**Product**
A self-driving delivery robot with open shelves that carries dishes between a restaurant's kitchen and its tables, and shows adverts on the way.

**Who and why**
- Restaurants with 20 or more tables that are short of runners.
- Staff load it, guests take their own dishes, and screen time earns part of the price back.

**Targets**
- Four load levels, 10 kg on each, 40 kg in all.
- Each level takes a 270 mm dinner plate, with 200 mm clear height wherever another shelf lies above.
- Half a litre spilled on a level stays on it while the robot stands.
- Cruises at 1 m/s and stops within 1 m, loaded.
- Passes and turns round in a 700 mm aisle; no taller than 1,400 mm.
- Crosses 8 mm door sills and climbs ramps of 1 in 14, loaded.
- Runs 6 hours on a charge.
- No more than 60 kg empty, so that two people can lift it.

**Safety and environment**
- Indoors, dry floors, IP20.
- Emergency stop to ISO 13850, within reach of standing staff.
- Notices guests, chair legs and stairs.
- Staff can push it aside when it is switched off.

**Must fit**
- Portrait 21.5 inch advert panel: picture 268 x 476 mm, case 285 x 487 x 11 mm.
- Our charging dock: 29.4 V, 4 A, contact rows 48.5 and 76.5 mm above the floor, upper row positive.

**Service**
- Battery and electronics are exchanged on site, with the robot on its wheels.

**Business**
- 100 robots a year.
- Factory cost aim: USD 3,000 each.
- Maker: a small robot builder with a sheet-metal workshop and two assemblers. Tooling money is USD 20,000 for the whole product.

# The design

**What the dining room asks**

The aisle fixes the plan. A robot that turns on the spot in 700 mm should be round, so I take a drum of 510 mm diameter with a driven wheel on each side. That leaves room for a bumper in front and charging contacts behind.

The parts add up to about 51 kg empty, so 91 kg loaded. On a ramp of 1 in 14 the slope pulls with 91 x 9.81 x 0.071 = 63 N, and starting at 0.8 m/s² would add 73 N. On 140 mm wheels, 136 N means 4.8 N m each, before rolling resistance. A bought hub motor gives 5 N m rated and 12 N m peak, and at 163 rpm it runs 1.2 m/s. It needs no reducer, so a dead robot can be pushed, and the middle of the drum stays free for the battery.

**Keeping the driven wheels on the floor**

Two driven wheels and four castors on one stiff frame would be simplest. But when the front castors stand on an 8 mm sill, the frame at the wheels rises by more than 4 mm and the drive loses its grip. So the castors are bolted to the frame and each motor hangs on a trailing rocker, with 10 mm of travel each way.

The spring gives 25 mm x 1.9 N/mm = 47.5 N at 150 mm from the pivot. That is 89 N at the wheel, 80 mm from the pivot; with the weight of wheel and arm, about 115 N reaches the floor. The pivot lies 46 mm up, so forward thrust adds 46/80 = 0.58 of itself to the grip, and braking takes as much away. An 8 mm anti-roll bar ties the rockers together, so that the 400 mm wheel track helps the castors, only 168 mm apart, against a push from the side.

If a rocker runs onto its buffer, one wheel may carry half the loaded robot, 446 N. At 44 mm from the arm's face this bends the 15 mm hollow axle to about 75 MPa at its flats, which steel bears easily. The arms are milled aluminium, because pivot, axle slot, bar socket and spring seat must lie true to each other in one piece.

**Seeing all round under a loaded body**

A lidar behind a window in the front would see only forward, and this robot also backs away from tables. I put one in the middle of a slot, 183 to 220 mm above the floor, and stand the body on four steel posts. Each post is 18 mm thick at 193 mm radius and hides about 5 degrees. A 14 mm bore takes the leads across the slot.

The lidar misses stairs, so two distance sensors look 15 degrees down through the same slot. They meet the floor 0.85 m ahead of the front castors. Ultrasonic pairs in the skirt and a depth camera under the screen cover glass, chair seats and table edges.

**Shelves that hands can reach**

Shelves between four corner posts would be stiff, but the posts stand where guests reach in. I hang three trays backward from one front column, which also holds the screen; the frame at its foot carries the fourth level. Two 30 x 30 x 2 mm steel uprights take the bending. With 10 kg at the rear rim of each tray they see about 30 MPa.

Each tray rests on a 5 mm aluminium plate whose tongue is screwed to a cross tube. 10 kg placed 60 mm behind the robot's centre bends the tongue to 98 N x 187 mm / 842 mm³ = 22 MPa, and the plate sags about 1 mm. A 3 mm aluminium plate would sag more than four times as much. A 3 mm steel one would be softer than 5 mm aluminium and weigh more, high up where it hurts.

On each plate lies a vacuum-formed ABS dish with a rim all round. The deck lies on two rails, located by two pins, and lifts off for access to the computer below.

**Covers that the tooling money allows**

Moulds for a skirt and a shell half a metre across would use up the tooling budget. I therefore lay skirt, deck ring and column on one cone with 1.5 degrees of taper. A cone unrolls flat, so these covers are cut by laser from 3 mm ABS and wrapped hot round formers. The black fascias and rear liner bend one way only and are made alike. Sintered nylon edging, whose section changes along its run, closes the corner between white and black. The head curves both ways, so it gets the one injection mould.

The structure is laser-cut, folded and welded steel, with laser-cut aluminium for most of the flat plates: work for the maker's own shop.

**Stopping, power and leads**

The stop button sits on the head's roof, straight above the robot's middle. On the back of the head, each press would push the robot forward at the height where about 45 N tips it. Each of the button's two contacts works one quick-stop input of the motor driver and one relay. The driver brakes at 1.3 m/s², then the relays cut the motor supply. From 1.2 m/s that takes 1.44 / 2.6 = 0.55 m. It asks 118 N from wheels pressed down with 230 - 68 = 162 N, a friction of 0.73. At a friction of 0.5 only 89 N is left, and the stop takes 0.73 m.

The pack holds 25.9 V x 20 Ah = 518 Wh, or 7.4 hours at 70 W. It lies low between the wheels. Diodes keep the charging studs dead away from the dock.

Motor leads rise through grommets in the frame plate. Head and screen leads climb behind the screen, and each skirt half has one harness and one plug.

**Building and opening it**

The frame plate comes first, with cheeks, rockers, castors and the welded floor. Slot plate, posts and lidar follow, then the column with its shell. The electronics drawer slides in from the rear. Head, liner, trays, screen and fascias go on next, then deck and battery, and the skirt last.

For service, three bolts under the rim free each half of the skirt. Two thumb screws free the battery and four free the drawer, which carries both boards, the motor driver and the navigation computer. The fascias pull off their magnets.

**Check against the brief**

- Load, 4 x 10 kg: met in strength. With 10 kg at its rear rim, the top tray's plate sees 98 N x 345 mm / 750 mm³ = 45 MPa at its screw holes; the alloy yields at 160 MPa or more.
- Clear height: met, 227 mm or more, except over the front 45 mm of the middle shelf's well, and a little more toward its sides. There the column's shoulder leans in and leaves about 130 mm at the well's front edge: missed. A 270 mm plate just stands clear behind that, against the rear rim.
- 270 mm plate: met on three levels, whose wells are at least 306 mm deep. Missed on the top tray: its well is 211 mm deep, because the shoulder that carries the head leans over it. It suits cups and small dishes. Shoulder and head must rise 80 mm; at a lean of 41 degrees that deepens this well to 281 mm, and clears 210 mm over the middle shelf.
- Half a litre: met standing; the smallest well holds about 0.68 litre. In a quick stop it will slop over.
- Speed: met, 1.2 m/s.
- Stop within 1 m: met by calculation on a level floor, down to a friction of 0.5; to be tested on wet tiles. At that friction 0.27 m, or 0.22 s, is left for the reaction, which is to be measured. Down a ramp of 1 in 14 the same friction leaves 89 - 63 = 26 N, and from 1.2 m/s the stop would take 2.5 m. So it drives down at no more than 0.3 m/s, and stops in 0.09 x 91 / (2 x 26) = 0.16 m. That takes 0.3 x 91 / 26 = 1.05 s, and the relays hold the motor supply for at least 1.4 s. If the motor driver has failed, only a brake resistor is left, and I estimate 1.1 to 1.4 m: missed in that case.
- Aisle: met. The widest sweep is 526 mm, at the charging studs. Height: met, 1,255 mm at the top of the stop button.
- Sill: to be tested. From rest, a loaded castor pair asks about 260 N. The motors' peak gives 343 N, but the floor must offer a friction near 0.68. At 0.5 the wheels push with only 161 N and it sticks, so the controller must back it off for a run-up. It should take sills rolling.
- Ramp: torque met. A steady climb asks about half the rated torque. With the whole load near the rear rims, I estimate that the front castors may lift in an uphill start at 0.8 m/s². So a tilt sensor on the control board holds starts uphill to 0.3 m/s², which takes 91 x 0.5 = 46 N off the push that tips the robot back; whether the castors then stay down is to be tested. Such a start asks (63 + 27) x 0.07 / 2 = 3.2 N m of each motor, before rolling resistance. Ramps are marked on the robot's map when it is set up, and it slows to 0.3 m/s before it drives down one.
- Run time: met by calculation for a new pack, 7.4 hours at a mean 70 W. Six hours take 81 % of its charge, so a pack aged to 80 % misses, with 5.9 hours: it must be exchanged before that, or be larger. The mean draw and an aged pack are to be tested.
- Mass: 51 kg estimated from the volumes of the parts; to be weighed. That leaves 9 kg for ballast, brakes and a wider drum.
- Emergency stop and IP20: laid out for them; to be tested. At 1,255 mm the button is within reach of standing staff. The yellow background that ISO 13850 asks for isn't in the model yet.
- Guests, chair legs and stairs: sensed ahead; to be tested. At a friction of 0.5 the stop leaves 0.85 - 0.73 = 0.12 m before a stair, or 0.1 s to react. Unless sensors and driver prove quicker, it must cruise at 1 m/s. No drop sensor looks back, so it may back up only over floor that it has just crossed.
- Pushing it when off: possible, as there is no holding brake; the effort is to be tested. The price is that it creeps if it is stopped on a ramp. Each drive wheel needs a spring-applied brake, sized to hold it there and to stop it within 1 m if the driver has failed, and one lever outside the skirt must release both. With the relays open, the brake resistor also drags on a pushed robot, more the faster it goes. That drag has to be worked out against the 45 N that tips it; if it is too high, the lever must disconnect the resistor too.
- Advert panel and dock: met. The column takes the 285 x 487 x 11 mm case; the stud rows lie 48.5 and 76.5 mm up, the upper one positive, wired for 29.4 V and 4 A.
- Service on its wheels: met in layout; the time is to be tested.
- Cost: not costed. Flat-cut covers, a single injection mould and bought hub motors serve it. Before release, the robot must be priced against USD 3,000, and all moulds and formers against USD 20,000.

The weakest case is the empty robot pushed from behind at the head, since the springs carry much of its weight. I estimate that it starts to nod at about 20 N and tips at about 45 N. Staff should push it at the column, and this needs a test before release. Front and rear castors must move further apart in a wider drum, with ballast low and ahead of the rear pair. How far and how heavy has to be worked out for pushes from both ends at the raised head, and against aisle, mass, sill, ramp and stopping distance. On the raised head, the top of the stop button will be 1,255 + 80 = 1,335 mm up.

**Tips at 45 N, rolls on a ramp**

The model that follows doesn't have the wider stance, the ballast, the brakes, the stop button's yellow background or the higher shoulder yet. Stance, ballast, brakes and yellow background hold up its release; the higher shoulder comes with the wider covers.

design.py (build123d, millimetres) builds the pieces and their assembly, and ends with product, the parts list, where each made piece names the folder of its shop programs. Its other words: bodies: what moves as one, the first standing still; joins: how the copies of a body hold; joints: a tree, each at 0 in the pose drawn; holds_by: the pair that keeps a setting, or hand, or load; flexible: thin and springy; stops: copies that meet at the end of a range; rolls: how it runs on the floor; springs: their two ends; cables: drawn only; order: each copy with the way it comes from, and how far; show: about six seconds of the product at work; along: threaded on before the wire is fixed; carries: the load of its use; yearly: how many are made in a year; spec: the ratings, loads, sizes and flows of such a product; drives: what moves each axis; tools: tool points with their payload. Part 1 of 4:

FILE: design.py
"""The front looks toward -y; the robot's own left is +x."""
import functools
import math
from bisect import bisect
from itertools import accumulate

from build123d import *


# Skirt, deck ring and column lie on one cone
BASE_R = 255
TAPER = 1.5
SKIN = 3  # all covers cut from sheet
SKIRT_Z, SLOT_TOP = 20, 180
COVER_PLAY, COVER_DRIP = 0.4, 0.5  # the black cover laps over the skirt's top edge, so that what is spilt drips off outside
SKIRT_TOP = SLOT_TOP - COVER_PLAY
SKIRT_SEAM = 0.2  # the hairline between the skirt's halves
RING_Z = 220
BOND, SNUG = 0.1, 0.2  # glue line, and play round a fitting in its hole

# The edging is a bead that runs round the column; its centre line seen from the side
BEAD_R = 12
LIP, LIP_T = 8, 2  # glue flanges under the covers
DECK_Z, DECK_Y, DECK_SEAM = 276, -90, 0.4
REAR_Y = -136.5
TOP_Z = 1035
OVERHANG, OVERHANG_Z = 41, 886
FRONT_Y, FRONT_Z = -168, 958
CHIN, CHIN_Z = 23, 432
TIP, TIP_Z = 16, 322
FOOT_BEND, OVERHANG_BEND, CORNER_BEND, BROW_BEND, CHIN_BEND, TIP_BEND = 46, 137, 15, 62, 150, 250
EDGING_SPLIT, FOOT_SLANT = 668, 25  # each length of edging fits the printer

# Screen and sensors in the fascia
SCREEN_W, SCREEN_H, SCREEN_Z = 268, 476, 727  # the active area of a 21.5 inch panel
GLASS_W, GLASS_T, GLASS_PLAY, CHIN_PLAY = 286, 2, 0.3, 1.2  # its cover glass
PORT_D, PORT_X, PORT_Z, PORT_HOLE = 18, 22, 980, 16
DEPTH_W, DEPTH_H, DEPTH_Z, LENS_D, LENS_X, PROJECTOR_D = 60, 22, 371, 13, 19, 8
DEPTH_LENSES = ((-LENS_X, 0), (LENS_X, 0))

# Fittings in the skirt; angles run from the front toward +x
SONAR_D, SONAR_HOLE, SONAR_Z, SONAR_HALF, SONAR_SIDE = 26, 22, 97, 4.3, 63
BUMPER_Z, BUMPER_H, BUMPER_T, BUMPER_HALF = 45, 28, 5, 88
BUTTON_Z, BUTTON_D, BUTTON_HOLE = 154, 19, 16
GAUGE_Z, GAUGE_W, GAUGE_H = 119, 56, 18
EYE_Z, EYE_STEP, EYE_D, EYE_HOLE = 96, 5.3, 8, 6
STUD_ZS, STUD_STEP, STUD_D, STUD_OUT = (48.5, 76.5), 8.7, 13, 9

# Deck and trays
DECK_WALL, DECK_RIM, DECK_RIM_R = 2.6, 21, 5
DECK_H = BEAD_R - 0.8  # its rim lies under the liner's end, so that the liner drains into its well
TRAY_ZS = (506, 747, 981)
TRAY_RS = (222, 216, 207)
TRAY_H, TRAY_RIM, TRAY_EDGE, TRAY_DRAFT = 17, 10, 3, 3
TRAY_WALL, TRAY_PLATE = 1.7, 5
TOP_TRAY_Y, TOP_WELL_Y, TRAY_PLAY, WELL_CORNER = -40, -16, 0.6, 15
POCKET_HALF, POCKET_Z = 180, 946

# Neck and head; the head's sizes run from the lower corners of the face
NECK_D, NECK_LEAN, NECK_Y = 57, 20, -93
NECK_WALL, NECK_L, NECK_SUNK, NECK_SLEEVE = 3, 119, 35, 20
COLLAR_D, COLLAR_H, COLLAR_LAP = 69, 44, 4
NECK_SCREW_R, CAP_D, CAP_T, HEAD_WAY = 22, 60, 6, 26
HEAD_Y, HEAD_Z, FACE_LEAN = -194, 1080, 32
FACE_LOW, FACE_HIGH, FACE_H, FACE_CROWN, FACE_CHIN, FACE_T, FACE_EDGE = 120, 148, 156, 15, 10, 5, 3
PANE_T, FACE_RIM = 2, 3.2
HEAD_WALL, HEAD_PULL = 2.5, 2.5
FACE_SCREW_RUN, FACE_LUG, FACE_LUG_PLAY, FACE_INSERT = 48, (14, 26, 6), 0.04, 4
FACE_TONGUE_RUN, FACE_TONGUE_X, FACE_TONGUE_DROP, FACE_TONGUE, BEZEL_TOP, BEZEL_LOW = 50, 30, 1.3, (20, 26, 4), 169.2, 3.2
COLLAR_SEAT, COLLAR_SEAT_L, COLLAR_SEAT_W, COLLAR_FLANGE = (0, 123, 33), 94, 71, 8
HEAD_DEEP, HEAD_BACK, HEAD_FLANK, EAR_X, EAR_RISE = 170, 90, 110, 160, 15
HEAD_MIDDLE = [(-25, -10), (62, -5, 8), (141, 44, 4), (215, 48.5, 6), (232, 67, 10), (270, 151, 16), (50, 144)]  # roof and floor have draft
HEAD_SIDE = [(-25, -3), (62, 3, 8), (153, 67, 4), (199, 70, 6), (206, 77, 10), (230, 140, 6), (50, 137)]
STOP_BACK, STOP_D, STOP_RISE, STOP_HOLE = 144, 26, 26, 16  # on the roof, straight above the robot's middle, so that a press doesn't tip it
CAMERA_V, CAMERA_D = 157, 10
HEAD_BUTTON_BACK, HEAD_BUTTON_D, HEAD_BUTTON_HOLE = 60, 16, 12
DISPLAY_W, DISPLAY_H, DISPLAY_T, DISPLAY_V = 235, 143, 6, 77  # 10.1 inch panel
DISPLAY_SUNK = FACE_T - PANE_T
DISPLAY_POCKET = (DISPLAY_W + 2, DISPLAY_H + 2, 3.5)

# Lidar slot
POST_D, POST_R = 18, 193
LIDAR_D, LIDAR_TOP = 95, 211

# Everything from here to the helpers lies under the covers
SINK = 0.1
STUD_THREAD, STUD_HOLE, STUD_L, STUD_TIP, THIN_NUT = 6, 6.2, 16, 0.7, 3
BAR_W, BAR_T, BAR_END, BAR_SLOT, BAR_PLAY = 16, 1.5, 10, 3, 0.05
BUMPER_LEAD, BUMPER_HOLE, GAUGE_LIP, GAUGE_DEEP, GAUGE_CLIP, POCKET_END, POCKET_FLAT = 12, 6, 1.5, 18, 8, 8, 2
SONAR_DEEP, PORT_DEEP, EYE_DEEP, DEPTH_DEEP, BUTTON_DEEP, HEAD_BUTTON_DEEP, STOP_DEEP, STOP_TRAVEL = 17, 13, 14, 22, 26, 16, 28, 4
LUG_W, LUG_DEEP, LUG_T, LUG_IN, LUG_HOLE = 40, 24, 10, 16, 5
SKIRT_LUG_DEEP, SKIRT_LUG_T, SKIRT_LUG_SIDE, REAR_LUG_SIDE = 28, 6, 65, 115
SKIRT_WASHER, SPACER_H, SKIRT_BOLT_L = 1, 8, 20  # washers and spacers bring the bolts' heads under the skirt's edge, where a flat spanner takes them
SKIRT_STOP, SKIRT_STOP_PLAY, SKIRT_STOP_ANGLES = (30, 14, 10), 0.9, (45, -45, 135, -135)
FRONT_LUGS, REAR_LUGS, SHELL_LUGS = (0, SKIRT_LUG_SIDE, -SKIRT_LUG_SIDE), (180, REAR_LUG_SIDE, -REAR_LUG_SIDE), (0, 60, -60, 120, -120, 180)
SEAM_TAB, SEAM_TAB_ZS = (20, 40), (155, 105)
SEAL, SEAL_SQUEEZE, LIP_SEAL, LIP_SEAL_HANG = (280, 13, 10), 2.7, (400, 12, 3), 4.5
DECK_SEAL_T, DECK_GAP, LINER_RIB = 4, 2.4, (410, 8, 6)
MAGNET_D, MAGNET_T, RIB_T, RIB_H, RIB_PLACES = 10, 5, 10, 24, {"Upper": (80, 997), "Lower": (115, 424)}

# Chassis
FLOOR_Z, FLOOR_T, FLOOR_R, FLOOR_SPINE, FLOOR_WING = 27, 3, 250.5, 30, (200, 110)
FLOOR_TOP = FLOOR_Z + FLOOR_T
ROCKER_ROOM, WHEEL_ROOM = (108, 22), (54, 68)
BAND_T, BAND_H, BAND_HALF, BAND_NOTCH = 3, 30, 104, 8
FRAME_Z, FRAME_T, FRAME_Y, FRAME_R = 100, 6, 213, 230
FRAME_TOP = FRAME_Z + FRAME_T
FRAME_EAR_X, FRAME_EARS = 168, ((-128, -59), (52, 120))  # on each side, one ear for the fork and one for the spring
AIR_WINDOW, END_WINDOW = (108, 80), (76, 52)
SLOT_T, SLOT_R, SLOT_REAR = 5, 224, 213
SLOT_Z = SLOT_TOP - SLOT_T
UPPER_Z, UPPER_T, UPPER_R = 227, 6, 244
UPPER_TOP = UPPER_Z + UPPER_T
PILLARS = [(150, -116), (-150, -116), (0, -203)]
CHEEK_X, CHEEK_T, CHEEK_EDGE, CHEEK_Y, CHEEK_SCREW_X, CHEEK_FOOT, CHEEK_NOTCH = 96, 3, 124, 186, 114, 122, 15
CHEEK_LOW_YS, CHEEK_HIGH_YS = (-110, -38, 38, 110), (-165, -38, 38, 165)
NECK_WAY_D, MOTOR_WAY_D, GROMMET_WALL, GROMMET_BARB = 20, 25, 1.2, 0.4  # a motor's lead goes through its grommet with the plug on
FAN_Y, FAN_Z, FAN_W, FAN_T, FAN_PITCH, FAN_BORE = 75, 140.5, 50, 15, 40, 48
POST_THREAD, POST_PITCH, POST_END, POST_BORE, POST_RELIEF, POST_NECK, POST_TIP, POST_MOUTH = 20, 1.5, 17, 14, 3, 17.8, 1, 0.8
POST_L, POST_FLANGE, POST_NUT = UPPER_Z - SLOT_TOP, 26, (30, 10)
MOUNT_D, MOUNT_PITCH, MOUNT_ACCESS, MOUNT_SEAL, MOUNT_GAP, POST_GAP = 126, 78, 10, (125, 2), 1.55, 0.2
LIDAR_Z, LIDAR_BASE, LIDAR_PITCH, LIDAR_LEAD, LIDAR_WAY = SLOT_TOP + SKIN, 8, 54, (10, -28), 16

# Two drop sensors lie in the upper plate and look ahead and down through the lidar slot. They meet the floor 0.85 m before the front castors:
# at 1.2 m/s the robot, also laden, stands before it reaches a place whose reading is too long or missing.
DROP_X, DROP_Y, DROP_TILT, DROP_FACE, DROP_D, DROP_HOLE, DROP_DEEP = 160, -136, 15, (-10, -7.5), 14, 12, 14
DROP_BODY, DROP_BELOW, DROP_FLANGE, DROP_PITCH, DROP_PLAY, DROP_WAY, DROP_WAY_D = (18, 44, 24), 15, (34, 50, 2), 26, 0.5, 22, 10

# Castors: top plate 60 x 60, wheel 75 x 25
CASTOR_X, CASTOR_Y, CASTOR_ROOM = 84, 162, 65
CASTOR_D, CASTOR_W, CASTOR_H, CASTOR_PLATE, CASTOR_PITCH, CASTOR_T = 75, 25, FRAME_Z, 60, 48, 2
CASTOR_TRAIL, CASTOR_HUB, CASTOR_AXLE, CASTOR_RACE, CASTOR_RACE_H = 24, 29, 8, 44, 8

# The body stands on four castors, all bolted to the frame. Each drive wheel hangs on a trailing rocker, whose spring presses it on the floor
# with 115 N, laden or not; as the pivot lies 46 above the floor and 80 ahead, forward thrust adds 0.58 of itself to that.
# A torsion bar ties the two rockers together, so that the drive wheels' wide track, not the castors' narrow one, bears a push from the side.
# The controller keeps to 0.8 m/s2 when it speeds up, to 1.3 m/s2 in a quick stop, and to 0.5 m/s backward.
# Uphill it speeds up at no more than 0.3 m/s2, and down a ramp it keeps to 0.3 m/s, so that it stands before the relays cut the motors' supply.
WHEEL_R, WHEEL_W, WHEEL_X, RIM_R, GAP_R, STACK = 70, 45, 200, 58, 50, 22
AXLE_D, AXLE_FLATS, AXLE_BORE, AXLE_END = 15, 12, 7, 128
HUB_BEARING_D, HUB_BEARING_W, HUB_BEARING_RING = 32, 9, 20.4  # bearing 6002
ARM_X, ARM_W, PIVOT_Y, PIVOT_Z, ARM_BOSS, ARM_ROUND, ARM_CORNER = 143, 25, -80, 46, 14, 10, 5.5
ARM_RISE, ARM_FRONT = {1: 20, -1: 38}, -50  # the slopes of its upper and lower edge
ARM_TOP, ARM_BLOCK, ARM_WEB, ARM_TAIL, ARM_END = 92, 32, (36, 50), 10, 85
SPRING_Y, SPRING_Z, SPRING_D, SPRING_WIRE, SPRING_COILS, SPRING_FREE = 70, 50, 25, 2, 7, 75  # 1.9 N/mm
SPRING_L = FRAME_Z - SPRING_Z
ROLL_BAR_D, ROLL_BAR_Y, ROLL_BAR_Z, ROLL_BAR_BEND = 8, -111, 82, 16  # 16 N for each mm that one wheel stands above the other
ROLL_BAR_GRIP, ROLL_BAR_HOLE, ROLL_BAR_HOLE_L, SET_SCREW_D, SET_SCREW_L = 20, 8.1, 22, 5, 6
ROLL_BAR_END, SET_SCREW_Y = ARM_FRONT + ROLL_BAR_GRIP, ARM_FRONT + ROLL_BAR_GRIP / 2
AXLE_SLOT_R, CLAMP_GAP, CLAMP_T, CLAMP_L, CLAMP_SCREW = 3.1, 0.3, 8, 58, 21
CLAMP_Z = WHEEL_R - AXLE_FLATS / 2 - CLAMP_T
ARM_UP, ARM_DOWN = 7.2, 7  # 10 mm each way at the wheel: a sill, or the foot and the crest of a 5 degree ramp
PIVOT_D, PIVOT_L, BUSH_D, BUSH_L, BUSH_FLANGE_D, BUSH_FLANGE, END_PLAY = 10, 50, 16, 10, 22, 3, 0.4
BUSH_OVER, PIVOT_WASHER = 0.04, 3  # s7 in H7; the washer keeps the nut off the screw's undercut
FORK_L, FORK_WEB, FORK_BELOW, FORK_PITCH, FORK_LEAD, EDGE_BREAK = 40, 10, 12, (18, 26), 1, 0.5
FORK_GAP = ARM_W + 2 * BUSH_FLANGE + END_PLAY
BUFFER_D, BUFFER_H, BUFFER_STUD = 20, 15, 6

# Battery, computers and boards
BATTERY_X, BATTERY_Y, BATTERY_H, BATTERY_PLAY, BATTERY_GRIP, BATTERY_LEAD_Z = 120, 190, 63, 1, (44, 22, 76), 87
BAY_T, BAY_EDGE, BAY_Y, BAY_SCREW_X, BAY_SCREW_YS = 3, 94, 86, 84, (-72, 0, 72)
BAY_X = BATTERY_X / 2 + BATTERY_PLAY
KEEPER_T, KEEPER_W, KEEPER_H, KEEPER_FOOT, KEEPER_TAPER, KEEPER_END, KEEPER_SCREW_YS = 2, 80, 28, 30, (108, 130), 190, (140, 180)
PAD, PAD_T, PAD_FREE, PAD_Z = (76, 22), 3.5, 5, 46
EAR_T, EAR_W = 2, 12  # mounting ears of the bought boxes
HOLDER_T, HOLDER_Y, HOLDER_HALF, HOLDER_WIDE, HOLDER_EAR, HOLDER_NOTCH = 3, 211, 77, (87, 96), (107, 188), 8
HOLDER_FRONT_SCREW, HOLDER_REAR_SCREW = (40, -203), (98, 198)
CLINCH_D, CLINCH_L, BOX_CLINCH_D, BOX_CLINCH_L = 4.2, 10, 7.1, 6
BOARD_Z, BOX_Z = FRAME_TOP + CLINCH_L, FRAME_TOP + BOX_CLINCH_L
DRIVER_Y, DRIVER, DRIVER_PLUGS = 42, (126, 97, 31), {"supply": (-31, 37), "quick stop": (-45, 12), "bus": (-45, -12)}
MOTOR_PLUG_Z, MOTOR_PLUG_D, MOTOR_PLUG_L, MOTOR_NOSE, MOTOR_WAY = 131, 20, 54, (14, 10), (146, 100)
NAVIGATOR_Y, NAVIGATOR = -68, (120, 100, 36)
TABLET_Y, TABLET = 105, (146, 102, 24)
BOX_PITCH = 70
BOARD_T, BOARD_CORNER, BOARD_INSET = 1.6, 3, 5
BRAKE_AT, BRAKE, BRAKE_PITCH, BRAKE_LUG = (68, 50), (29, 49, 15), (21.4, 39.7), 35  # 50 W resistor in an aluminium case
POWER_Y, POWER_BOARD, POWER_REAR_HOLES = 156, (170, 112), 40
CONTROL_Y, CONTROL_BOARD = -163, (150, 56)
POWER_SOCKETS = {"battery": (72, 46), "rear skirt": (20, 46), "column": (8, 32), "stop": (-7, 33), "navigator": (-30, 32), "fan": (-76, 24),
                 "link": (-78, 0), "quick stop": (-78, -20), "drive": (-56, -44), "brake": (-4, -11)}
CONTROL_SOCKETS = {"drop sensors": (-36, -21), "upper sonar": (-14, -21), "front skirt": (30, -21), "link": (-52, 21), "drive bus": (-32, 21), "navigator": (52, 21)}
SPEAKER_X, SPEAKER_Y, SPEAKER_W, SPEAKER_PITCH, SPEAKER_CUT, SPEAKER_DEEP = 62, -192, 52, 42, 46, 32

# Cable clips; on the skirt each has its angle and its height
CLIP_BASE, CLIP_T, CLIP_W, CLIP_L, CLIP_GAP, HARNESS_GAP = 16, 1, 9, 6, 3.6, 7
FRONT_ANCHOR, REAR_ANCHOR, ANCHOR_Z, REAR_RUN, REAR_RUN_Z = 42, 212, 134, 201, 104
SONAR_CLIPS, SONAR_RUN_Z, BUMPER_CLIP_Z, DOCK_RUN, DOCK_CLIP_ZS = (27, -10, -30, -47), 114, 74, 194.5, (91, 63)
BATTERY_CLIP_YS, FAN_CLIP_YS, FAN_RUN_Z = (124, 200), (125, 0), 148

# Column frame
TUBE, TUBE_WALL, TUBE_R, RAIL_H, RAIL_END = 30, 2, 3, 40, 170
CROSS_WALL, CROSS_R = 3, 5
RIVET_NUTS = {5: (7, 9, 12, 5), 3: (5, 7, 9, 4)}  # thread: body, countersunk head, length, and depth at which the thread begins
UPRIGHT_X, UPRIGHT_Y = 122, REAR_Y + BEAD_R - SKIN - TUBE / 2
FRAME_FRONT = UPRIGHT_Y - TUBE / 2
RAIL_TOP = UPPER_TOP + RAIL_H
UPRIGHT_TOP = TRAY_ZS[2] + TRAY_PLATE + TUBE
RAIL_SCREW_YS, DECK_PIN_Y, DECK_PIN_D, DECK_PIN_HOLE = (-142, -100, 30, 150), 90, 5, 6
DECK_PLATE_T, DECK_PLATE_R, DECK_WINDOW = 3, 222, 70
TONGUE_X, TONGUE_SCREW_XS, TONGUE_SCREW_OFF, TRAY_WAY = 101, (-86, -29, 29, 86), 5, (-108, 28)
LINER_SCREW_ZS = tuple(z + 11 for z in TRAY_ZS[:2])
PANEL_W, PANEL_H, PANEL_T, PANEL_PITCH, PANEL_DROP, CELL_T, CELL_ROOM = 285, 487, 11, 300, 7, 2.5, 1.5  # narrow-border 21.5 inch open-frame monitor
HANGER_W, HANGER_T, HANGER_ZS, HANGER_KNEES, HANGER_END = 18, 2, (452, 1000), (488, 970), 9
BRACKET_T, BRACKET_HALF, BRACKET_BACK, BRACKET_LEG, BRACKET_SCREW_XS = 4, 46, 32, 27, (-36, -12, 12, 36)


LOW = (Align.CENTER, Align.CENTER, Align.MIN)
HIGH = (Align.CENTER, Align.CENTER, Align.MAX)
SIDES = (1, -1)


def sin(a):
    return math.sin(math.radians(a))


def cos(a):
    return math.cos(math.radians(a))


def tan(a):
    return math.tan(math.radians(a))


def cone_r(z, inset=0):
    """The radius of the body at height z, inset under its skin."""
    return BASE_R - (z - SKIRT_Z) * tan(TAPER) - inset / cos(TAPER)


def on_cone(angle, z):
    """A plane on the body's skin: x level, y upward, z outward."""
    out = Vector(sin(angle) * cos(TAPER), -cos(angle) * cos(TAPER), sin(TAPER))
    return Plane((cone_r(z) * sin(angle), -cone_r(z) * cos(angle), z), (cos(angle), sin(angle), 0), out)


def turns(corners):
    """Each inner corner of a line: its point, the ways in and out, and the angle that it turns to the left."""
    points = [Vector(*c[:2]) for c in corners]
    for a, b, c in zip(points, points[1:], points[2:]):
        way_in, way_out = (b - a).normalized(), (c - b).normalized()
        yield b, way_in, way_out, math.degrees(math.atan2(way_in.cross(way_out).Z, way_in.dot(way_out)))


def right_of(way):
    return Vector(way.Y, -way.X)


def bent_line(corners):
    """Straights and tangent arcs through corners (u, v, radius); the two ends have no radius."""
    edges, at = [], Vector(*corners[0][:2])
    for (point, way_in, way_out, angle), corner in zip(turns(corners), corners[1:]):
        reach = corner[2] * tan(abs(angle) / 2)
        start, end = point - way_in * reach, point + way_out * reach
        if (start - at).length > 1e-6:
            edges.append(Edge.make_line(at, start))
        if reach:
            edges.append(Edge.make_tangent_arc(start, way_in, end))
        at = end
    return [*edges, Edge.make_line(at, Vector(*corners[-1][:2]))]


def shifted(corners, by):
    """The same line moved to its right."""
    inner = list(turns(corners))
    first = Vector(*corners[0][:2]) + right_of(inner[0][1]) * by
    last = Vector(*corners[-1][:2]) + right_of(inner[-1][2]) * by
    moved = [(p + (right_of(a) + right_of(b)).normalized() * by / cos(angle / 2), max(c[2] + math.copysign(1, angle) * by, 0.5)) for (p, a, b, angle), c in zip(inner, corners[1:])]
    return [(first.X, first.Y), *((p.X, p.Y, r) for p, r in moved), (last.X, last.Y)]


def closed(corners):
    return Face(Wire([*bent_line(corners), Edge.make_line(corners[-1][:2], corners[0][:2])]))


def strip(corners, thickness):
    """The section of a bent sheet that lies to the right of the line."""
    other = shifted(corners, thickness)
    return Face(Wire([*bent_line(corners), Edge.make_line(corners[-1], other[-1]), *bent_line(other), Edge.make_line(other[0], corners[0])]))


def side_view(x=0):
    """A plane whose sketch has y to the right and z upward."""
    return Plane.YZ.offset(x)


# The bead's centre line: from the deck up the rear edge, over the shoulder and down round the fascia
def front_y(z):
    return FRONT_Y + (z - FRONT_Z) * tan(TAPER)


TIP_Y = front_y(CHIN_Z) - (CHIN_Z - TIP_Z) * tan(CHIN)
TIP_RUN = (cone_r(TIP_Z, BEAD_R) + TIP_Y) / (tan(TIP) - tan(TAPER))
SPINE = [(DECK_Y + BEAD_R, DECK_Z - DECK_SEAM), (REAR_Y, DECK_Z - DECK_SEAM, FOOT_BEND), (REAR_Y, OVERHANG_Z, OVERHANG_BEND),
         (REAR_Y + (TOP_Z - OVERHANG_Z) * tan(OVERHANG), TOP_Z, CORNER_BEND), (front_y(TOP_Z), TOP_Z, BROW_BEND),
         (front_y(CHIN_Z), CHIN_Z, CHIN_BEND), (TIP_Y, TIP_Z, TIP_BEND), (TIP_Y - TIP_RUN * tan(TIP), TIP_Z - TIP_RUN)]
LINER_LINE = [(DECK_Y, DECK_Z - DECK_SEAM), *SPINE[1:4], (NECK_Y + SNUG, TOP_Z)]
BROW_END, CHIN_END = (SCREEN_Z - BEAD_R * sin(TAPER) + v * cos(TAPER) for v in (SCREEN_H / 2 + GLASS_PLAY, -SCREEN_H / 2 - CHIN_PLAY))
BROW_LINE = [(NECK_Y - SNUG, TOP_Z), SPINE[4], (front_y(BROW_END), BROW_END)]
CHIN_LINE = [(front_y(CHIN_END), CHIN_END), *SPINE[5:]]
LINER_Y = REAR_Y + BEAD_R


def on_side(line_y, z, slope):
    """A plane on the cover that follows a straight of the centre line; slope is its normal's angle from +y toward +z."""
    out = Vector(0, cos(slope), sin(slope))
    y = line_y(z - BEAD_R * out.Z) + BEAD_R * out.Y
    return Plane((0, y, z), (-math.copysign(1, out.Y), 0, 0), out)


def on_head(start, end, run, x):
    """A plane on the head's middle, run along the straight between two of its corners."""
    a, b = (Vector(0, *HEAD_MIDDLE[k][:2]) for k in (start, end))
    return Plane(a + (b - a).normalized() * run, (x, 0, 0), Vector(x, 0, 0).cross(b - a))


def overhang_y(z):
    return REAR_Y + (z - OVERHANG_Z) * tan(OVERHANG)


SCREEN = on_side(front_y, SCREEN_Z, 180 - TAPER)
BROW = bent_line(SPINE)[7].arc_center
PORT_RISE = math.degrees(math.asin((PORT_Z - BROW.Y) / (BROW_BEND + BEAD_R)))
PORTS = Plane((0, BROW.X - (BROW_BEND + BEAD_R) * cos(PORT_RISE), PORT_Z), (1, 0, 0), (0, -cos(PORT_RISE), sin(PORT_RISE)))
DEPTH = on_side(lambda z: front_y(CHIN_Z) - (CHIN_Z - z) * tan(CHIN), DEPTH_Z, 180 - CHIN)
UNDER_SHOULDER = on_side(overhang_y, TRAY_ZS[2], -OVERHANG)
NECK_WAY = Vector(0, sin(NECK_LEAN), cos(NECK_LEAN))
NECK = Plane(Vector(0, NECK_Y, TOP_Z + BEAD_R - SKIN / 2) - NECK_WAY * NECK_SUNK, (1, 0, 0), NECK_WAY)
HEAD_AT = Vector(0, HEAD_Y, HEAD_Z)
FACE = Plane((0, 0, 0), (1, 0, 0), (0, -cos(FACE_LEAN), sin(FACE_LEAN)))
RIM = FACE.offset(-SKIN)
SOCKET = Plane(NECK.origin + NECK_WAY * (NECK_L - NECK_SLEEVE) - HEAD_AT, (1, 0, 0), NECK_WAY)
SEAT = Plane(COLLAR_SEAT, (1, 0, 0), (0, -sin(HEAD_PULL), cos(HEAD_PULL)))
STOP, HEAD_BUTTON = on_head(6, 5, STOP_BACK, 1), on_head(6, 5, HEAD_BUTTON_BACK, 1)
FACE_SCREW, FACE_TONGUES = on_head(1, 0, FACE_SCREW_RUN, 1), on_head(6, 5, FACE_TONGUE_RUN, 1)
NECK_SCREWS = [(NECK_SCREW_R * sin(a), NECK_SCREW_R * cos(a)) for a in (0, 100, -100)]
DROP = Plane((0, *DROP_FACE), (1, 0, 0), (0, -cos(DROP_TILT), -sin(DROP_TILT)))
SONAR_ANGLES = [pair + half for pair in (0, SONAR_SIDE, -SONAR_SIDE) for half in (-SONAR_HALF, SONAR_HALF)]
EYE_ANGLES = [180 + k * EYE_STEP for k in (-1, 0, 1)]
STUD_PLACES = [(180 + k * STUD_STEP, z) for z in STUD_ZS for k in (-1, 0, 1)]


def bead_at(edge, t):
    """The bead's centre on the left side, and the outward normals of the cone and of the black cover there."""
    p, across = edge.position_at(t), right_of(edge.tangent_at(t))
    r = cone_r(p.Y, BEAD_R)
    x = math.sqrt(max(r * r - p.X * p.X, 0))
    return Vector(x, p.X, p.Y), Vector(x / r * cos(TAPER), p.X / r * cos(TAPER), sin(TAPER)), Vector(0, across.X, across.Y)


def stations(edge, step):
    """Places along an edge of the centre line that lie evenly along the bead."""
    ts = [sin(k * 90 / 200) for k in range(201)]
    points = [bead_at(edge, t)[0] for t in ts]
    run = [0, *accumulate((b - a).length for a, b in zip(points, points[1:]))]
    count = min(max(round(run[-1] / step), 4), 12)
    spots = [(bisect(run, s := run[-1] * k / count) - 1, s) for k in range(1, count)]
    return [0, *(ts[i] + (ts[i + 1] - ts[i]) * (s - run[i]) / (run[i + 1] - run[i]) for i, s in spots), 1]


# ---------------------------------------------------------------- holes

CLEAR = {3: 3.4, 4: 4.5, 5: 5.5, 6: 6.6}
HEAD_HOLES = ((STOP, STOP_HOLE + 2 * SNUG), (HEAD_BUTTON, HEAD_BUTTON_HOLE + 2 * SNUG), (FACE_SCREW, CLEAR[3]))


def countersunk(d, depth):
    """The seat of an ISO 10642 screw, with its head just under the face."""
    top, bore = 1.12 * d + SINK, CLEAR[d] / 2
    return Solid.make_cylinder(bore, depth, Plane.XY.offset(-depth)) + Solid.make_cone(bore, top + 1, top + 1 - bore, Plane.XY.offset(bore - top))


def rivet_nut_seat(at, out, wall, thread=5):
    """The countersunk hole of a rivet nut through one wall."""
    body, head = RIVET_NUTS[thread][:2]
    into = Plane(at, z_dir=-Vector(out))
    return Solid.make_cylinder(body / 2, wall + 1, into) + Solid.make_cone(head / 2, body / 2, (head - body) / 2, into)


def both_sides(points):
    return [(side * p[0], *p[1:]) for side in SIDES for p in points]


def grid(x, y, dx, dy):
    return [(x + i * dx / 2, y + j * dy / 2) for i in SIDES for j in SIDES]


def around(r, angles):
    return [(r * sin(a), -r * cos(a)) for a in angles]


# ---------------------------------------------------------------- covers

def cone_section(z0, z1, inset=0, thickness=SKIN):
    """The section of a wall on the cone, with square edges."""
    inward = Vector(-cos(TAPER), -sin(TAPER))
    a, b = Vector(cone_r(z0), z0), Vector(cone_r(z1), z1)
    return Face(Wire.make_polygon([a + inward * inset, b + inward * inset, b + inward * (inset + thickness), a + inward * (inset + thickness)]))


def skirt_half(way):
    """The half toward -y or +y; each comes off sideways, with the robot on its wheels."""
    with BuildPart() as skirt:
        with BuildSketch(side_view()):
            add(cone_section(SKIRT_Z, SKIRT_TOP))
        revolve(axis=Axis.Z)
        rounds = [*((a, SONAR_Z, SONAR_HOLE) for a in SONAR_ANGLES), *((a, EYE_Z, EYE_HOLE) for a in EYE_ANGLES),
                  *((a, z, STUD_HOLE) for a, z in STUD_PLACES), (180, BUTTON_Z, BUTTON_HOLE), (BUMPER_LEAD, BUMPER_Z, BUMPER_HOLE)]
        for angle, z, d in rounds:
            with Locations(on_cone(angle, z)):
                Cylinder(d / 2 + SNUG, 4 * SKIN, mode=Mode.SUBTRACT)
        with BuildSketch(on_cone(180, GAUGE_Z)):  # window of the battery gauge
            Rectangle(GAUGE_W - 2 * GAUGE_LIP + 3 * SNUG, GAUGE_H - 2 * GAUGE_LIP + 2 * SNUG)
        extrude(amount=3 * SKIN, both=True, mode=Mode.SUBTRACT)
        split(bisect_by=Plane((0, way * SKIRT_SEAM / 2, 0), z_dir=(0, way, 0)))
    return skirt.part


def make_front_skirt():
    return skirt_half(-1)


def make_rear_skirt():
    return skirt_half(1)


def make_seam_tab():
    """Cemented inside one half of the skirt, it laps behind the other"""
    with BuildPart() as tab:
        with BuildSketch():
            RectangleRounded(*SEAM_TAB, 3)
        extrude(amount=SKIN)
    return tab.part


def make_body_shell():
    """The white front shell with the deck ring: what is left of the cone beside the bead."""
    edges = []
    for edge in bent_line(SPINE):
        rim = [centre + out * BEAD_R for centre, out, _ in (bead_at(edge, k / 12) for k in range(13))]
        edges.append(Edge.make_spline([(p.Y, p.Z) for p in rim]))
    start, tip, far = edges[0] @ 0, edges[-1] @ 1, BASE_R + 20
    past = tip + (edges[-1] % 1) * 20
    corners = [tip, past, (-far, past.Y), (-far, RING_Z - 20), (far, RING_Z - 20), (far, start.Y), start]
    outline = Face(Wire([*edges, *(Edge.make_line(a, b) for a, b in zip(corners, corners[1:]))]))
    cone = Face.revolve(Edge.make_line((0, cone_r(RING_Z), RING_Z), (0, cone_r(TOP_Z + BEAD_R), TOP_Z + BEAD_R)), 360, Axis.Z)
    skin = cone & Solid.extrude(side_view(-far) * outline, (2 * far, 0, 0))
    with BuildPart() as shell:
        for face in skin.faces():
            spot = face.position_at(0.5, 0.5)
            thicken(face, SKIN, normal_override=(-spot.X, -spot.Y, 0))
    return shell.part


def black_cover(line):
    """A sheet that follows the centre line and reaches from the bead on one side to the bead on the other."""
    inside = Solid.make_cone(cone_r(0, BEAD_R), cone_r(2 * TOP_Z, BEAD_R), 2 * TOP_Z, Plane((0, 0, 0), (0, 1, 0), (0, 0, 1)))
    panels = []
    for edge in bent_line(line):
        band = (Face.extrude(side_view() * edge, (BASE_R, 0, 0)) & inside).face()
        centre, _, out = bead_at(edge, 0.5)
        spot = Vector(centre.X / 2, centre.Y, centre.Z) + out * (BEAD_R - SKIN)
        under = min(Solid.thicken(band, BEAD_R - SKIN, out).faces(), key=lambda f: f.distance_to(spot))
        panels.append(Solid.thicken(under, SKIN, out))
    half = panels[0].fuse(*panels[1:])
    return half.fuse(half.mirror(Plane.YZ))


def neck_notch():
    return Face(Wire([Edge.make_ellipse(NECK_D / 2 / cos(NECK_LEAN) + 2.2, NECK_D / 2 + 0.8)])).rotate(Axis.Z, 90)


def make_upper_fascia():
    """The black brow above the screen, with the front of the shoulder cap."""
    with BuildPart() as fascia:
        add(black_cover(BROW_LINE))
        with BuildSketch(PORTS):
            with GridLocations(2 * PORT_X, 1, 2, 1):
                Circle(PORT_HOLE / 2 + SNUG)
        with BuildSketch(Plane((0, NECK_Y, TOP_Z + BEAD_R - SKIN / 2), (1, 0, 0), (0, -sin(6), cos(6)))):
            add(neck_notch())
        extrude(amount=2 * SKIN, both=True, mode=Mode.SUBTRACT)
    return fascia.part


def make_lower_fascia():
    """The black shield under the screen."""
    with BuildPart() as fascia:
        add(black_cover(CHIN_LINE))
        with BuildSketch(DEPTH):
            SlotOverall(DEPTH_W + 2 * SNUG, DEPTH_H + 2 * SNUG)
        extrude(amount=2 * SKIN, both=True, mode=Mode.SUBTRACT)
    return fascia.part


def fascia_rib(name, centre, r, mode):
    """Cemented behind a bend of the fascia; the magnet on its end, at the origin, holds on the steel frame"""
    with BuildPart() as rib:
        with BuildSketch():
            Rectangle(2 * RIB_H, RIB_H, align=(Align.MAX, Align.CENTER))
            with Locations((centre.X - FRAME_FRONT + MAGNET_T, centre.Y - RIB_PLACES[name][1])):
                Circle(r, mode=mode)
        extrude(amount=RIB_T)
    return rib.part


def make_upper_fascia_rib():
    return fascia_rib("Upper", BROW, BROW_BEND + BEAD_R - SKIN - BOND, Mode.INTERSECT)


def make_lower_fascia_rib():
    return fascia_rib("Lower", bent_line(SPINE)[9].arc_center, CHIN_BEND - BEAD_R + SKIN + BOND, Mode.SUBTRACT)


# The hollow under the top tray is cut into the overhang by an upright cylinder
LINER_BACK = UNDER_SHOULDER.offset(-SKIN)
POCKET_TOP = TRAY_ZS[2] - TRAY_PLAY
POCKET_SAG = (POCKET_TOP - POCKET_Z) * tan(OVERHANG)
POCKET_R = (POCKET_HALF ** 2 + POCKET_SAG ** 2) / (2 * POCKET_SAG)
POCKET_Y = LINER_BACK.origin.Y + (POCKET_Z - LINER_BACK.origin.Z) * tan(OVERHANG)
POCKET_ANGLE = math.degrees(math.asin((POCKET_HALF - POCKET_END) / POCKET_R))
POCKET_TIP = (POCKET_HALF - POCKET_END + POCKET_FLAT * cos(POCKET_ANGLE), POCKET_Y + POCKET_R * (1 - cos(POCKET_ANGLE)) + POCKET_FLAT * sin(POCKET_ANGLE))
POCKET_LINE = [(-POCKET_TIP[0], POCKET_TIP[1]), (0, POCKET_Y + POCKET_R - POCKET_R / cos(POCKET_ANGLE), POCKET_R), POCKET_TIP]


def make_tray_pocket():
    """The upright wall of the hollow under the top tray: it stands on the back of the liner."""
    with BuildPart() as wall:
        for edge in bent_line(POCKET_LINE):
            band = Face.extrude(Plane.XY.offset(POCKET_TOP) * edge, (0, 0, 2 * (POCKET_Z - POCKET_TOP)))
            thicken(band.split(LINER_BACK, Keep.BOTTOM).face(), SKIN, normal_override=(0, -1, 0))
    return wall.part


def liner_seats():
    return [Plane((side * UPRIGHT_X, LINER_Y, z), (-1, 0, 0), (0, 1, 0)).location for side in SIDES for z in LINER_SCREW_ZS]


def make_rear_liner():
    with BuildPart() as liner:
        add(black_cover(LINER_LINE))
        for z in TRAY_ZS[:2]:
            with BuildSketch(Plane.XZ.offset(-LINER_Y)):  # slot for the tray's tongue
                with Locations((0, z + TRAY_PLATE / 2)):
                    RectangleRounded(2 * (TONGUE_X + TRAY_PLAY), TRAY_PLATE + 2 * TRAY_PLAY, 1)
            extrude(amount=2 * SKIN, both=True, mode=Mode.SUBTRACT)
        rise = lambda h: (h + TRAY_PLAY) / cos(OVERHANG)
        with BuildSketch(UNDER_SHOULDER):  # the top tray runs in under the shoulder
            with Locations((0, -rise(0) - SKIN * tan(OVERHANG))):
                Rectangle(2 * TRAY_RS[2] + TRAY_PLAY, rise(0) + rise(TRAY_H) + SKIN * tan(OVERHANG), align=(Align.CENTER, Align.MIN))
            with BuildSketch():  # the hollow under it
                with Locations((0, UNDER_SHOULDER.to_local_coords(Vector(0, POCKET_Y, POCKET_Z)).Y + POCKET_R / sin(OVERHANG))):
                    Ellipse(POCKET_R, POCKET_R / sin(OVERHANG))
                Rectangle(2 * TRAY_RS[2], POCKET_R, align=(Align.CENTER, Align.MAX), mode=Mode.INTERSECT)
        with BuildSketch(Plane((0, NECK_Y, TOP_Z + BEAD_R - SKIN / 2))):
            add(neck_notch())
        extrude(amount=2 * SKIN, both=True, mode=Mode.SUBTRACT)
        with Locations(*liner_seats()):  # behind the trays
            add(countersunk(3, 2 * SKIN), mode=Mode.SUBTRACT)
    return liner.part


def bead_section(edge, t, lip):
    """The edging across its run: the bead, and a glue flange under the white shell and, if lip, under the black cover."""
    centre, white, black = bead_at(edge, t)
    mid = (white + black).normalized()
    off_white, off_black = (white * white.dot(black) - black).normalized(), (black * white.dot(black) - white).normalized()
    under, core = BEAD_R - SKIN - BOND, BEAD_R - SKIN - BOND - LIP_T
    flat = lambda out, off, h, run: centre + out * h + off * run

    def sunk(h, run):  # follows the cone
        p = flat(white, off_white, h, run)
        return p + white * (cone_r(p.Z, BEAD_R - h) - math.hypot(p.X, p.Y))

    a, b = flat(white, off_white, BEAD_R, -SNUG), flat(black, off_black, BEAD_R, -SNUG)
    white_end = [centre + white * core, sunk(core, LIP), sunk(under, LIP), flat(white, off_white, under, -SNUG), a]
    flange = [flat(black, off_black, under, -SNUG), flat(black, off_black, under, LIP), flat(black, off_black, core, LIP)] if lip else []
    black_end = [b, *flange, flat(black, off_black, core, -SNUG)]
    lines = [Edge.make_line(p, q) for run in (white_end, black_end) for p, q in zip(run, run[1:])]
    return Wire([*lines[:4], Edge.make_three_point_arc(a, centre + mid * BEAD_R, b), *lines[4:], Edge.make_three_point_arc(black_end[-1], centre + mid * core, white_end[0])])


@functools.cache
def bead_lengths(name):
    """The lofts of one length of edging on the left side; beside the screen it has only the flange under the white shell."""
    edges = bent_line(SPINE)
    rear, front = edges[2], edges[8]
    cut = lambda edge, z: (z - (edge @ 0).Y) / ((edge @ 1).Y - (edge @ 0).Y)
    runs = {"foot": [*edges[:2], rear.trim(0, cut(rear, EDGING_SPLIT - 0.1))],
            "shoulder": [rear.trim(cut(rear, EDGING_SPLIT + 0.1), 1), *edges[3:8], front.trim(0, cut(front, EDGING_SPLIT + 0.1))],
            "shield": [front.trim(cut(front, EDGING_SPLIT - 0.1), 1), *edges[9:]]}[name]
    beside_screen = lambda edge: edge.geom_type == GeomType.LINE and (edge @ 0.5).X < FRONT_Y and (edge @ 0.5).Y > CHIN_Z
    return [Solid.make_loft([bead_section(edge, t, not beside_screen(edge)) for t in stations(edge, 6)]) for edge in runs]


def edging(name, side):
    with BuildPart() as bead:
        add(bead_lengths(name), clean=False)
        if name == "foot":
            split(bisect_by=Plane.XZ.offset(-DECK_Y))
        else:  # flush with the glass, and rebated for the monitor, whose foot is hooked in first
            with Locations(SCREEN):
                Box(GLASS_W + 2 * GLASS_PLAY, SCREEN_H + 2 * GLASS_PLAY, 4 * BEAD_R, mode=Mode.SUBTRACT)
                with Locations((0, -PANEL_DROP / 2, BOND - SKIN)):
                    Box(GLASS_W + 2 * GLASS_PLAY, PANEL_H + PANEL_DROP + 2, 2 * BEAD_R, align=HIGH, mode=Mode.SUBTRACT)
        if name == "shield":
            split(bisect_by=side_view(0.1))
        if side < 0:
            mirror(about=Plane.YZ, mode=Mode.REPLACE)
        if name == "foot":  # it lies slanted in the printer
            add(bead.part, rotation=(FOOT_SLANT, 0, 0), mode=Mode.REPLACE)
    return bead.part


def make_left_foot_edging():
    return edging("foot", 1)


def make_right_foot_edging():
    return edging("foot", -1)


def make_left_shoulder_edging():
    return edging("shoulder", 1)


def make_right_shoulder_edging():
    return edging("shoulder", -1)


def make_left_shield_edging():
    return edging("shield", 1)


def make_right_shield_edging():
    return edging("shield", -1)


def deck_form(wall, below):
    """The deck as a solid, wall under its face and reaching below its lower edge."""
    r = cone_r(DECK_Z)
    with BuildPart() as form:
        with BuildSketch(Plane.XZ):
            outer = [(r + below * tan(TAPER), -below), (r - DECK_H * tan(TAPER), DECK_H, DECK_H - 0.1), (0, DECK_H)]
            line = shifted(outer, -wall)
            add(closed([*line[:-1], (*line[-1], 0), (0, line[0][1])]))
        revolve(axis=Axis.Z)
        with BuildPart(mode=Mode.SUBTRACT) as well:
            floor, top = DECK_WALL - wall, DECK_H - wall
            with BuildSketch(Plane.XY.offset(floor)) as outline:
                Circle(r - DECK_RIM + wall)
                with Locations((0, DECK_Y + DECK_RIM_R + 6 - wall)):
                    Rectangle(4 * r, 2 * r, align=(Align.CENTER, Align.MAX), mode=Mode.SUBTRACT)
                fillet(outline.vertices().group_by(Axis.Y)[0], 15 + wall)
            extrude(amount=BEAD_R, taper=-8)
        fillet([e for e in form.edges().filter_by_position(Axis.Z, top - 0.01, top + 0.01) if e.distance_to((0, 0, top)) < r - DECK_RIM + wall + 4], DECK_RIM_R - wall)
        fillet(form.edges().filter_by_position(Axis.Z, floor - 0.01, floor + 0.01), 1 + wall)
    return form.part


def make_deck():
    """The lowest load surface: a shallow dish whose rim carries the bead on round the rear."""
    with BuildPart() as deck:
        add(deck_form(0, 4))
        add(deck_form(DECK_WALL, 6), mode=Mode.SUBTRACT)
        with Locations((0, DECK_Y + DECK_GAP, 0)):
            Box(4 * BASE_R, 2 * BASE_R, 2 * BEAD_R, align=(Align.CENTER, Align.MIN, Align.MIN), mode=Mode.INTERSECT)
    return deck.part


def make_deck_seal():
    """Closed-cell foam on the end of the liner, from side to side; the deck's front edge squeezes it, also when the deck lies back against its pins"""
    with BuildPart() as seal:
        with BuildSketch() as outline:
            Rectangle(2 * math.sqrt(cone_r(DECK_Z) ** 2 - DECK_Y ** 2), DECK_H, align=(Align.CENTER, Align.MIN))
            fillet(outline.vertices().group_by(Axis.Y)[-1], DECK_H - 0.5)
        extrude(amount=DECK_SEAL_T)
    return seal.part


def make_liner_rib():
    """Cemented under the end of the liner, it backs the deck's seal"""
    with BuildPart() as rib:
        Box(*LINER_RIB, align=(Align.CENTER, Align.MAX, Align.MIN))
    return rib.part


TRAY_FRONTS = (LINER_Y + TRAY_PLAY, LINER_Y + TRAY_PLAY, TOP_TRAY_Y)
WELL_FRONTS = (TRAY_FRONTS[0] + TRAY_RIM, TRAY_FRONTS[1] + TRAY_RIM, TOP_WELL_Y)


def tray_form(level, wall, below):
    """A tray as a solid, wall under its face and reaching below its lower edge; the rim runs all round its well."""
    r, lean = TRAY_RS[level], tan(TRAY_DRAFT)
    floor, top = TRAY_PLATE + TRAY_WALL - wall, TRAY_H - wall
    inset = (TRAY_H - TRAY_PLATE - TRAY_WALL) * lean - wall
    with BuildPart() as form:
        with BuildSketch(Plane.XZ):
            line = shifted([(r + below * lean, -below), (r - TRAY_H * lean, TRAY_H, TRAY_EDGE), (0, TRAY_H)], -wall)
            add(closed([*line[:-1], (*line[-1], 0), (0, line[0][1])]))
        revolve(axis=Axis.Z)
        with BuildPart(mode=Mode.SUBTRACT):
            with BuildSketch(Plane.XY.offset(floor)) as outline:
                Circle(r - TRAY_RIM - TRAY_H * lean - inset)
                with Locations((0, WELL_FRONTS[level] + inset)):
                    Rectangle(4 * r, 2 * r, align=(Align.CENTER, Align.MAX), mode=Mode.SUBTRACT)
                fillet(outline.vertices().group_by(Axis.Y)[0], WELL_CORNER + wall)
            extrude(amount=TRAY_H, taper=-TRAY_DRAFT)
        fillet([e for e in form.edges().filter_by_position(Axis.Z, top - 0.01, top + 0.01) if e.distance_to((0, 0, top)) < r - TRAY_RIM + wall], TRAY_EDGE - wall)
        fillet(form.edges().filter_by_position(Axis.Z, floor - 0.01, floor + 0.01), 1 + wall)
    return form.part


def tray(level):
    with BuildPart() as pan:
        add(tray_form(level, 0, 4))
        add(tray_form(level, TRAY_WALL, 6), mode=Mode.SUBTRACT)
        with Locations((0, TRAY_FRONTS[level], 0)):
            Box(4 * BASE_R, 2 * BASE_R, 2 * TRAY_H, align=(Align.CENTER, Align.MIN, Align.MIN), mode=Mode.INTERSECT)
    return pan.part

def make_lower_tray():
    return tray(0)


def make_middle_tray():
    return tray(1)


def make_top_tray():
    return tray(2)


def foam_strip(size):
    with BuildPart() as seal:
        Box(*size, align=(Align.CENTER, Align.MIN, Align.MIN))
    return seal.part


def make_tray_seal():
    """Closed-cell foam under the tray's front rim, squeezed by 28 % between the well and the liner above the tongue's slot"""
    return foam_strip(SEAL)


def make_top_tray_seal():
    """Closed-cell foam on the back of the liner; its edge bears on the top tray's front rim"""
    return foam_strip(LIP_SEAL)


def face_half(v):
    """Half the width of the face, v above its lower corners."""
    return FACE_LOW + (FACE_HIGH - FACE_LOW) * v / FACE_H


@functools.cache
def head_form(wall):
    """The head as a solid, wall under its skin: crowned sections from flank to flank, the ears, and the tapered sides."""
    def rib(x, ear=0):
        share = min(abs(x) / HEAD_FLANK, 1) ** 2
        corners = [tuple(m + (s - m) * share for m, s in zip(middle, side)) for middle, side in zip(HEAD_MIDDLE, HEAD_SIDE)]
        corners[-2:] = [(c[0] + ear * 0.4 * (k == 0), c[1] + ear, *c[2:]) for k, c in enumerate(corners[-2:])]
        return side_view(x) * closed(shifted(corners, -wall))

    with BuildPart() as form:
        loft([rib(HEAD_FLANK * k / 2) for k in range(-2, 3)])
        for side in SIDES:
            loft([rib(side * HEAD_FLANK), rib(side * EAR_X, EAR_RISE)], ruled=True)
        low, high, thin = -30, 300, wall * 1.06
        with BuildSketch(FACE.offset(-wall)):
            Polygon(*[(s * (face_half(v) - thin - wall * 0.3), v) for s, v in ((-1, low), (1, low), (1, high), (-1, high))], align=None)
        with BuildSketch(FACE.offset(-HEAD_DEEP)):
            Polygon(*[(s * (HEAD_BACK - thin), v) for s, v in ((-1, low), (1, low), (1, high), (-1, high))], align=None)
        loft(ruled=True, mode=Mode.INTERSECT)
    return form.part


def face_outline():
    with BuildSketch() as outline:
        with BuildLine():
            ThreePointArc((-FACE_LOW, 0), (0, -FACE_CHIN), (FACE_LOW, 0))
            Line((FACE_LOW, 0), (FACE_HIGH, FACE_H))
            ThreePointArc((FACE_HIGH, FACE_H), (0, FACE_H + FACE_CROWN), (-FACE_HIGH, FACE_H))
            Line((-FACE_HIGH, FACE_H), (-FACE_LOW, 0))
        make_face()
        fillet(outline.vertices(), FACE_EDGE + 1)
    return outline.sketch


def collar_seat(grow):
    """The room of the collar in the floor of the head."""
    with BuildPart() as room:
        with BuildSketch(SEAT):
            SlotOverall(COLLAR_SEAT_L + 2 * grow, COLLAR_SEAT_W + 2 * grow, rotation=90)
        extrude(amount=COLLAR_H, both=True)
    return room.part


def make_head_housing():
    """A shell that is open toward the face."""
    with BuildPart() as head:
        add(head_form(0))
        add(head_form(HEAD_WALL), mode=Mode.SUBTRACT)
        split(bisect_by=RIM, keep=Keep.BOTTOM)
        add(collar_seat(SNUG), mode=Mode.SUBTRACT)
        for seat, d in HEAD_HOLES:
            with Locations(seat):
                Cylinder(d / 2, 4 * HEAD_WALL, mode=Mode.SUBTRACT)
    return head.part


def make_face_bezel():
    """Cemented on the housing behind the face, and is the front of both ears."""
    outline = RIM.to_local_coords(section(head_form(0), RIM).face())
    w, h, r = DISPLAY_POCKET
    with BuildPart() as bezel:
        with BuildSketch():
            add(outline)
            with Locations((0, BEZEL_LOW)):  # the display, the tongues and the lug of the face pass here
                RectangleRounded(w, DISPLAY_V + h / 2 - BEZEL_LOW, r, align=(Align.CENTER, Align.MIN), mode=Mode.SUBTRACT)
                RectangleRounded(2 * FACE_TONGUE_X + FACE_TONGUE[0] + 3, BEZEL_TOP - BEZEL_LOW, 1, align=(Align.CENTER, Align.MIN), mode=Mode.SUBTRACT)
                Rectangle(FACE_LUG[0] + 1, 4 * FACE_CHIN, mode=Mode.SUBTRACT)
        extrude(amount=SKIN, dir=(0, 0, 1))
    return bezel.part


def make_neck_collar():
    """A sleeve that is bonded on the neck; it lies flush in the floor of the head, and its flange is bonded inside."""
    with BuildPart() as collar:
        add(collar_seat(0))
        with BuildPart():  # flange
            add(collar_seat(COLLAR_FLANGE))
            add(head_form(HEAD_WALL + BOND), mode=Mode.INTERSECT)
        add(head_form(2 * HEAD_WALL + BOND), mode=Mode.SUBTRACT)
        with Locations(SOCKET):
            Cylinder(COLLAR_D / 2, COLLAR_H, align=HIGH)
        add(head_form(0), mode=Mode.INTERSECT)
        with Locations(SOCKET):
            Cone(NECK_D / 2 + 2.5, COLLAR_D / 2, COLLAR_LAP, align=HIGH)
            Cylinder(COLLAR_D / 2, COLLAR_H - COLLAR_LAP, align=LOW)
            Cylinder(NECK_D / 2 + SNUG, NECK_L, mode=Mode.SUBTRACT)
            with Locations((0, 0, NECK_SLEEVE - SNUG)):  # room for the cap
                Cylinder(CAP_D / 2 + 0.5, COLLAR_H, align=LOW, mode=Mode.SUBTRACT)
    return collar.part


def make_neck_cap():
    """The tie screws draw it onto the end of the neck, so that their tension passes through metal only"""
    with BuildPart() as cap:
        with BuildSketch():
            Circle(CAP_D / 2)
            Circle(HEAD_WAY / 2, mode=Mode.SUBTRACT)
            with Locations(*NECK_SCREWS):
                Circle(3, mode=Mode.SUBTRACT)
        extrude(amount=CAP_T)
    return cap.part


def make_face_frame():
    """The rounded edge of the face. Two tongues lie under the roof of the housing, and one screw under the chin holds its lug."""
    in_face = FACE.location.inverse()
    with BuildPart() as frame:
        with BuildSketch():
            add(face_outline())
        extrude(amount=FACE_T)
        fillet(frame.edges().group_by(Axis.Z)[-1], FACE_EDGE)
        with BuildSketch(Plane.XY.offset(FACE_T)):
            add(face_outline())
            offset(amount=-FACE_RIM)
        extrude(amount=-PANE_T - BOND, mode=Mode.SUBTRACT)
        with BuildSketch():
            with Locations((0, DISPLAY_V)):
                RectangleRounded(*DISPLAY_POCKET)
            with Locations((0, CAMERA_V)):
                Circle(CAMERA_D / 2 + BOND)
        extrude(amount=DISPLAY_SUNK - BOND, mode=Mode.SUBTRACT)
        with BuildPart():
            with Locations(in_face * FACE_SCREW.offset(-HEAD_WALL - FACE_LUG_PLAY).location):
                with Locations((0, FACE_LUG[1] / 4)):
                    Box(*FACE_LUG, align=HIGH)
                Hole(FACE_INSERT / 2)
            with Locations(in_face * FACE_TONGUES.offset(-HEAD_WALL - FACE_TONGUE_DROP).location), GridLocations(2 * FACE_TONGUE_X, 1, 2, 1):
                Box(*FACE_TONGUE, align=HIGH)
            split(bisect_by=Plane.XY.offset(1), keep=Keep.BOTTOM)
    return frame.part


def make_face_panel():
    """Smoke-tinted cast acrylic with both faces as cast: it looks black, and the display shines through it."""
    with BuildPart() as panel:
        with BuildSketch():
            add(face_outline())
            offset(amount=-FACE_RIM - SNUG)
            with Locations((0, CAMERA_V)):
                Circle(CAMERA_D / 2 + BOND, mode=Mode.SUBTRACT)
        extrude(amount=PANE_T)
    return panel.part


def make_neck():
    with BuildPart() as neck:
        with BuildSketch():
            Circle(NECK_D / 2)
            Circle(NECK_D / 2 - NECK_WALL, mode=Mode.SUBTRACT)
        extrude(amount=NECK_L)
    return neck.part


def make_skirt_cover():
    """The roof of the chassis: sealant closes it round the posts, and an O-ring round the lidar's mount."""
    with BuildPart() as cover:
        with BuildSketch():
            Circle(cone_r(SLOT_TOP) + COVER_DRIP)
            Circle(MOUNT_D / 2 + MOUNT_GAP, mode=Mode.SUBTRACT)
            with Locations(*POSTS):
                Circle(POST_FLANGE / 2 + POST_GAP, mode=Mode.SUBTRACT)
        extrude(amount=SKIN)
    return cover.part


def make_skirt_stop():
    """Cemented under the cover, it backs the skirt's top edge"""
    with BuildPart() as stop:
        with BuildSketch():
            RectangleRounded(*SKIRT_STOP[:2], 3, align=(Align.CENTER, Align.MIN))
        extrude(amount=SKIRT_STOP[2])
    return stop.part


def lug_block(top, deep, thickness, hole, slot=None):
    """A block that is bonded to the inside of the cone, up to the height top; its hole may be open at the angle slot"""
    r = cone_r(top, SKIN)
    with BuildPart() as lug:
        with BuildSketch() as outline:
            with Locations((0, r - LUG_IN)):
                Circle(r)
            with Locations((0, -LUG_IN - 1)):
                Rectangle(LUG_W, deep + 1, align=(Align.CENTER, Align.MIN), mode=Mode.INTERSECT)
            fillet(outline.vertices().group_by(Axis.Y)[-1], 5)
            Circle(hole / 2, mode=Mode.SUBTRACT)
            if slot is not None:
                Rectangle(hole, LUG_W, rotation=-slot, align=(Align.CENTER, Align.MIN), mode=Mode.SUBTRACT)
        extrude(amount=thickness)
    return lug.part


def make_cover_lug():
    """Stands on the upper plate inside the shell, or on the floor plate inside the rear skirt, with a heat-set insert M4."""
    return lug_block(UPPER_TOP + LUG_T, LUG_DEEP, LUG_T, LUG_HOLE)


def make_skirt_lug():
    """Lies under the floor plate; the front skirt slides off its loosened bolts."""
    return lug_block(FLOOR_Z, SKIRT_LUG_DEEP, SKIRT_LUG_T, CLEAR[5], 0)


def make_skirt_side_lug():
    """The same, with its slot aslant; on the right it is turned over."""
    return lug_block(FLOOR_Z, SKIRT_LUG_DEEP, SKIRT_LUG_T, CLEAR[5], SKIRT_LUG_SIDE)


def make_charging_stud():
    r = STUD_D / 2
    with BuildPart() as stud:
        with BuildSketch(Plane.XZ):
            with BuildLine():
                Polyline((r, STUD_OUT - r), (r, 0), (STUD_THREAD / 2, 0), (STUD_THREAD / 2, STUD_TIP - STUD_L), (STUD_THREAD / 2 - STUD_TIP, -STUD_L), (0, -STUD_L), (0, STUD_OUT))
                RadiusArc((0, STUD_OUT), (r, STUD_OUT - r), r)
            make_face()
        revolve(axis=Axis.Z)
    return stud.part


BAR_R = cone_r(STUD_ZS[1], SKIN + THIN_NUT)
BAR_HALF = STUD_STEP + math.degrees(BAR_END / BAR_R)
BAR_LINE = [(-BAR_R * sin(BAR_HALF) - cos(BAR_HALF), BAR_R * (cos(BAR_HALF) - 1) - sin(BAR_HALF)), (0, BAR_R / cos(BAR_HALF) - BAR_R, BAR_R),
            (BAR_R * sin(BAR_HALF) + cos(BAR_HALF), BAR_R * (cos(BAR_HALF) - 1) - sin(BAR_HALF))]
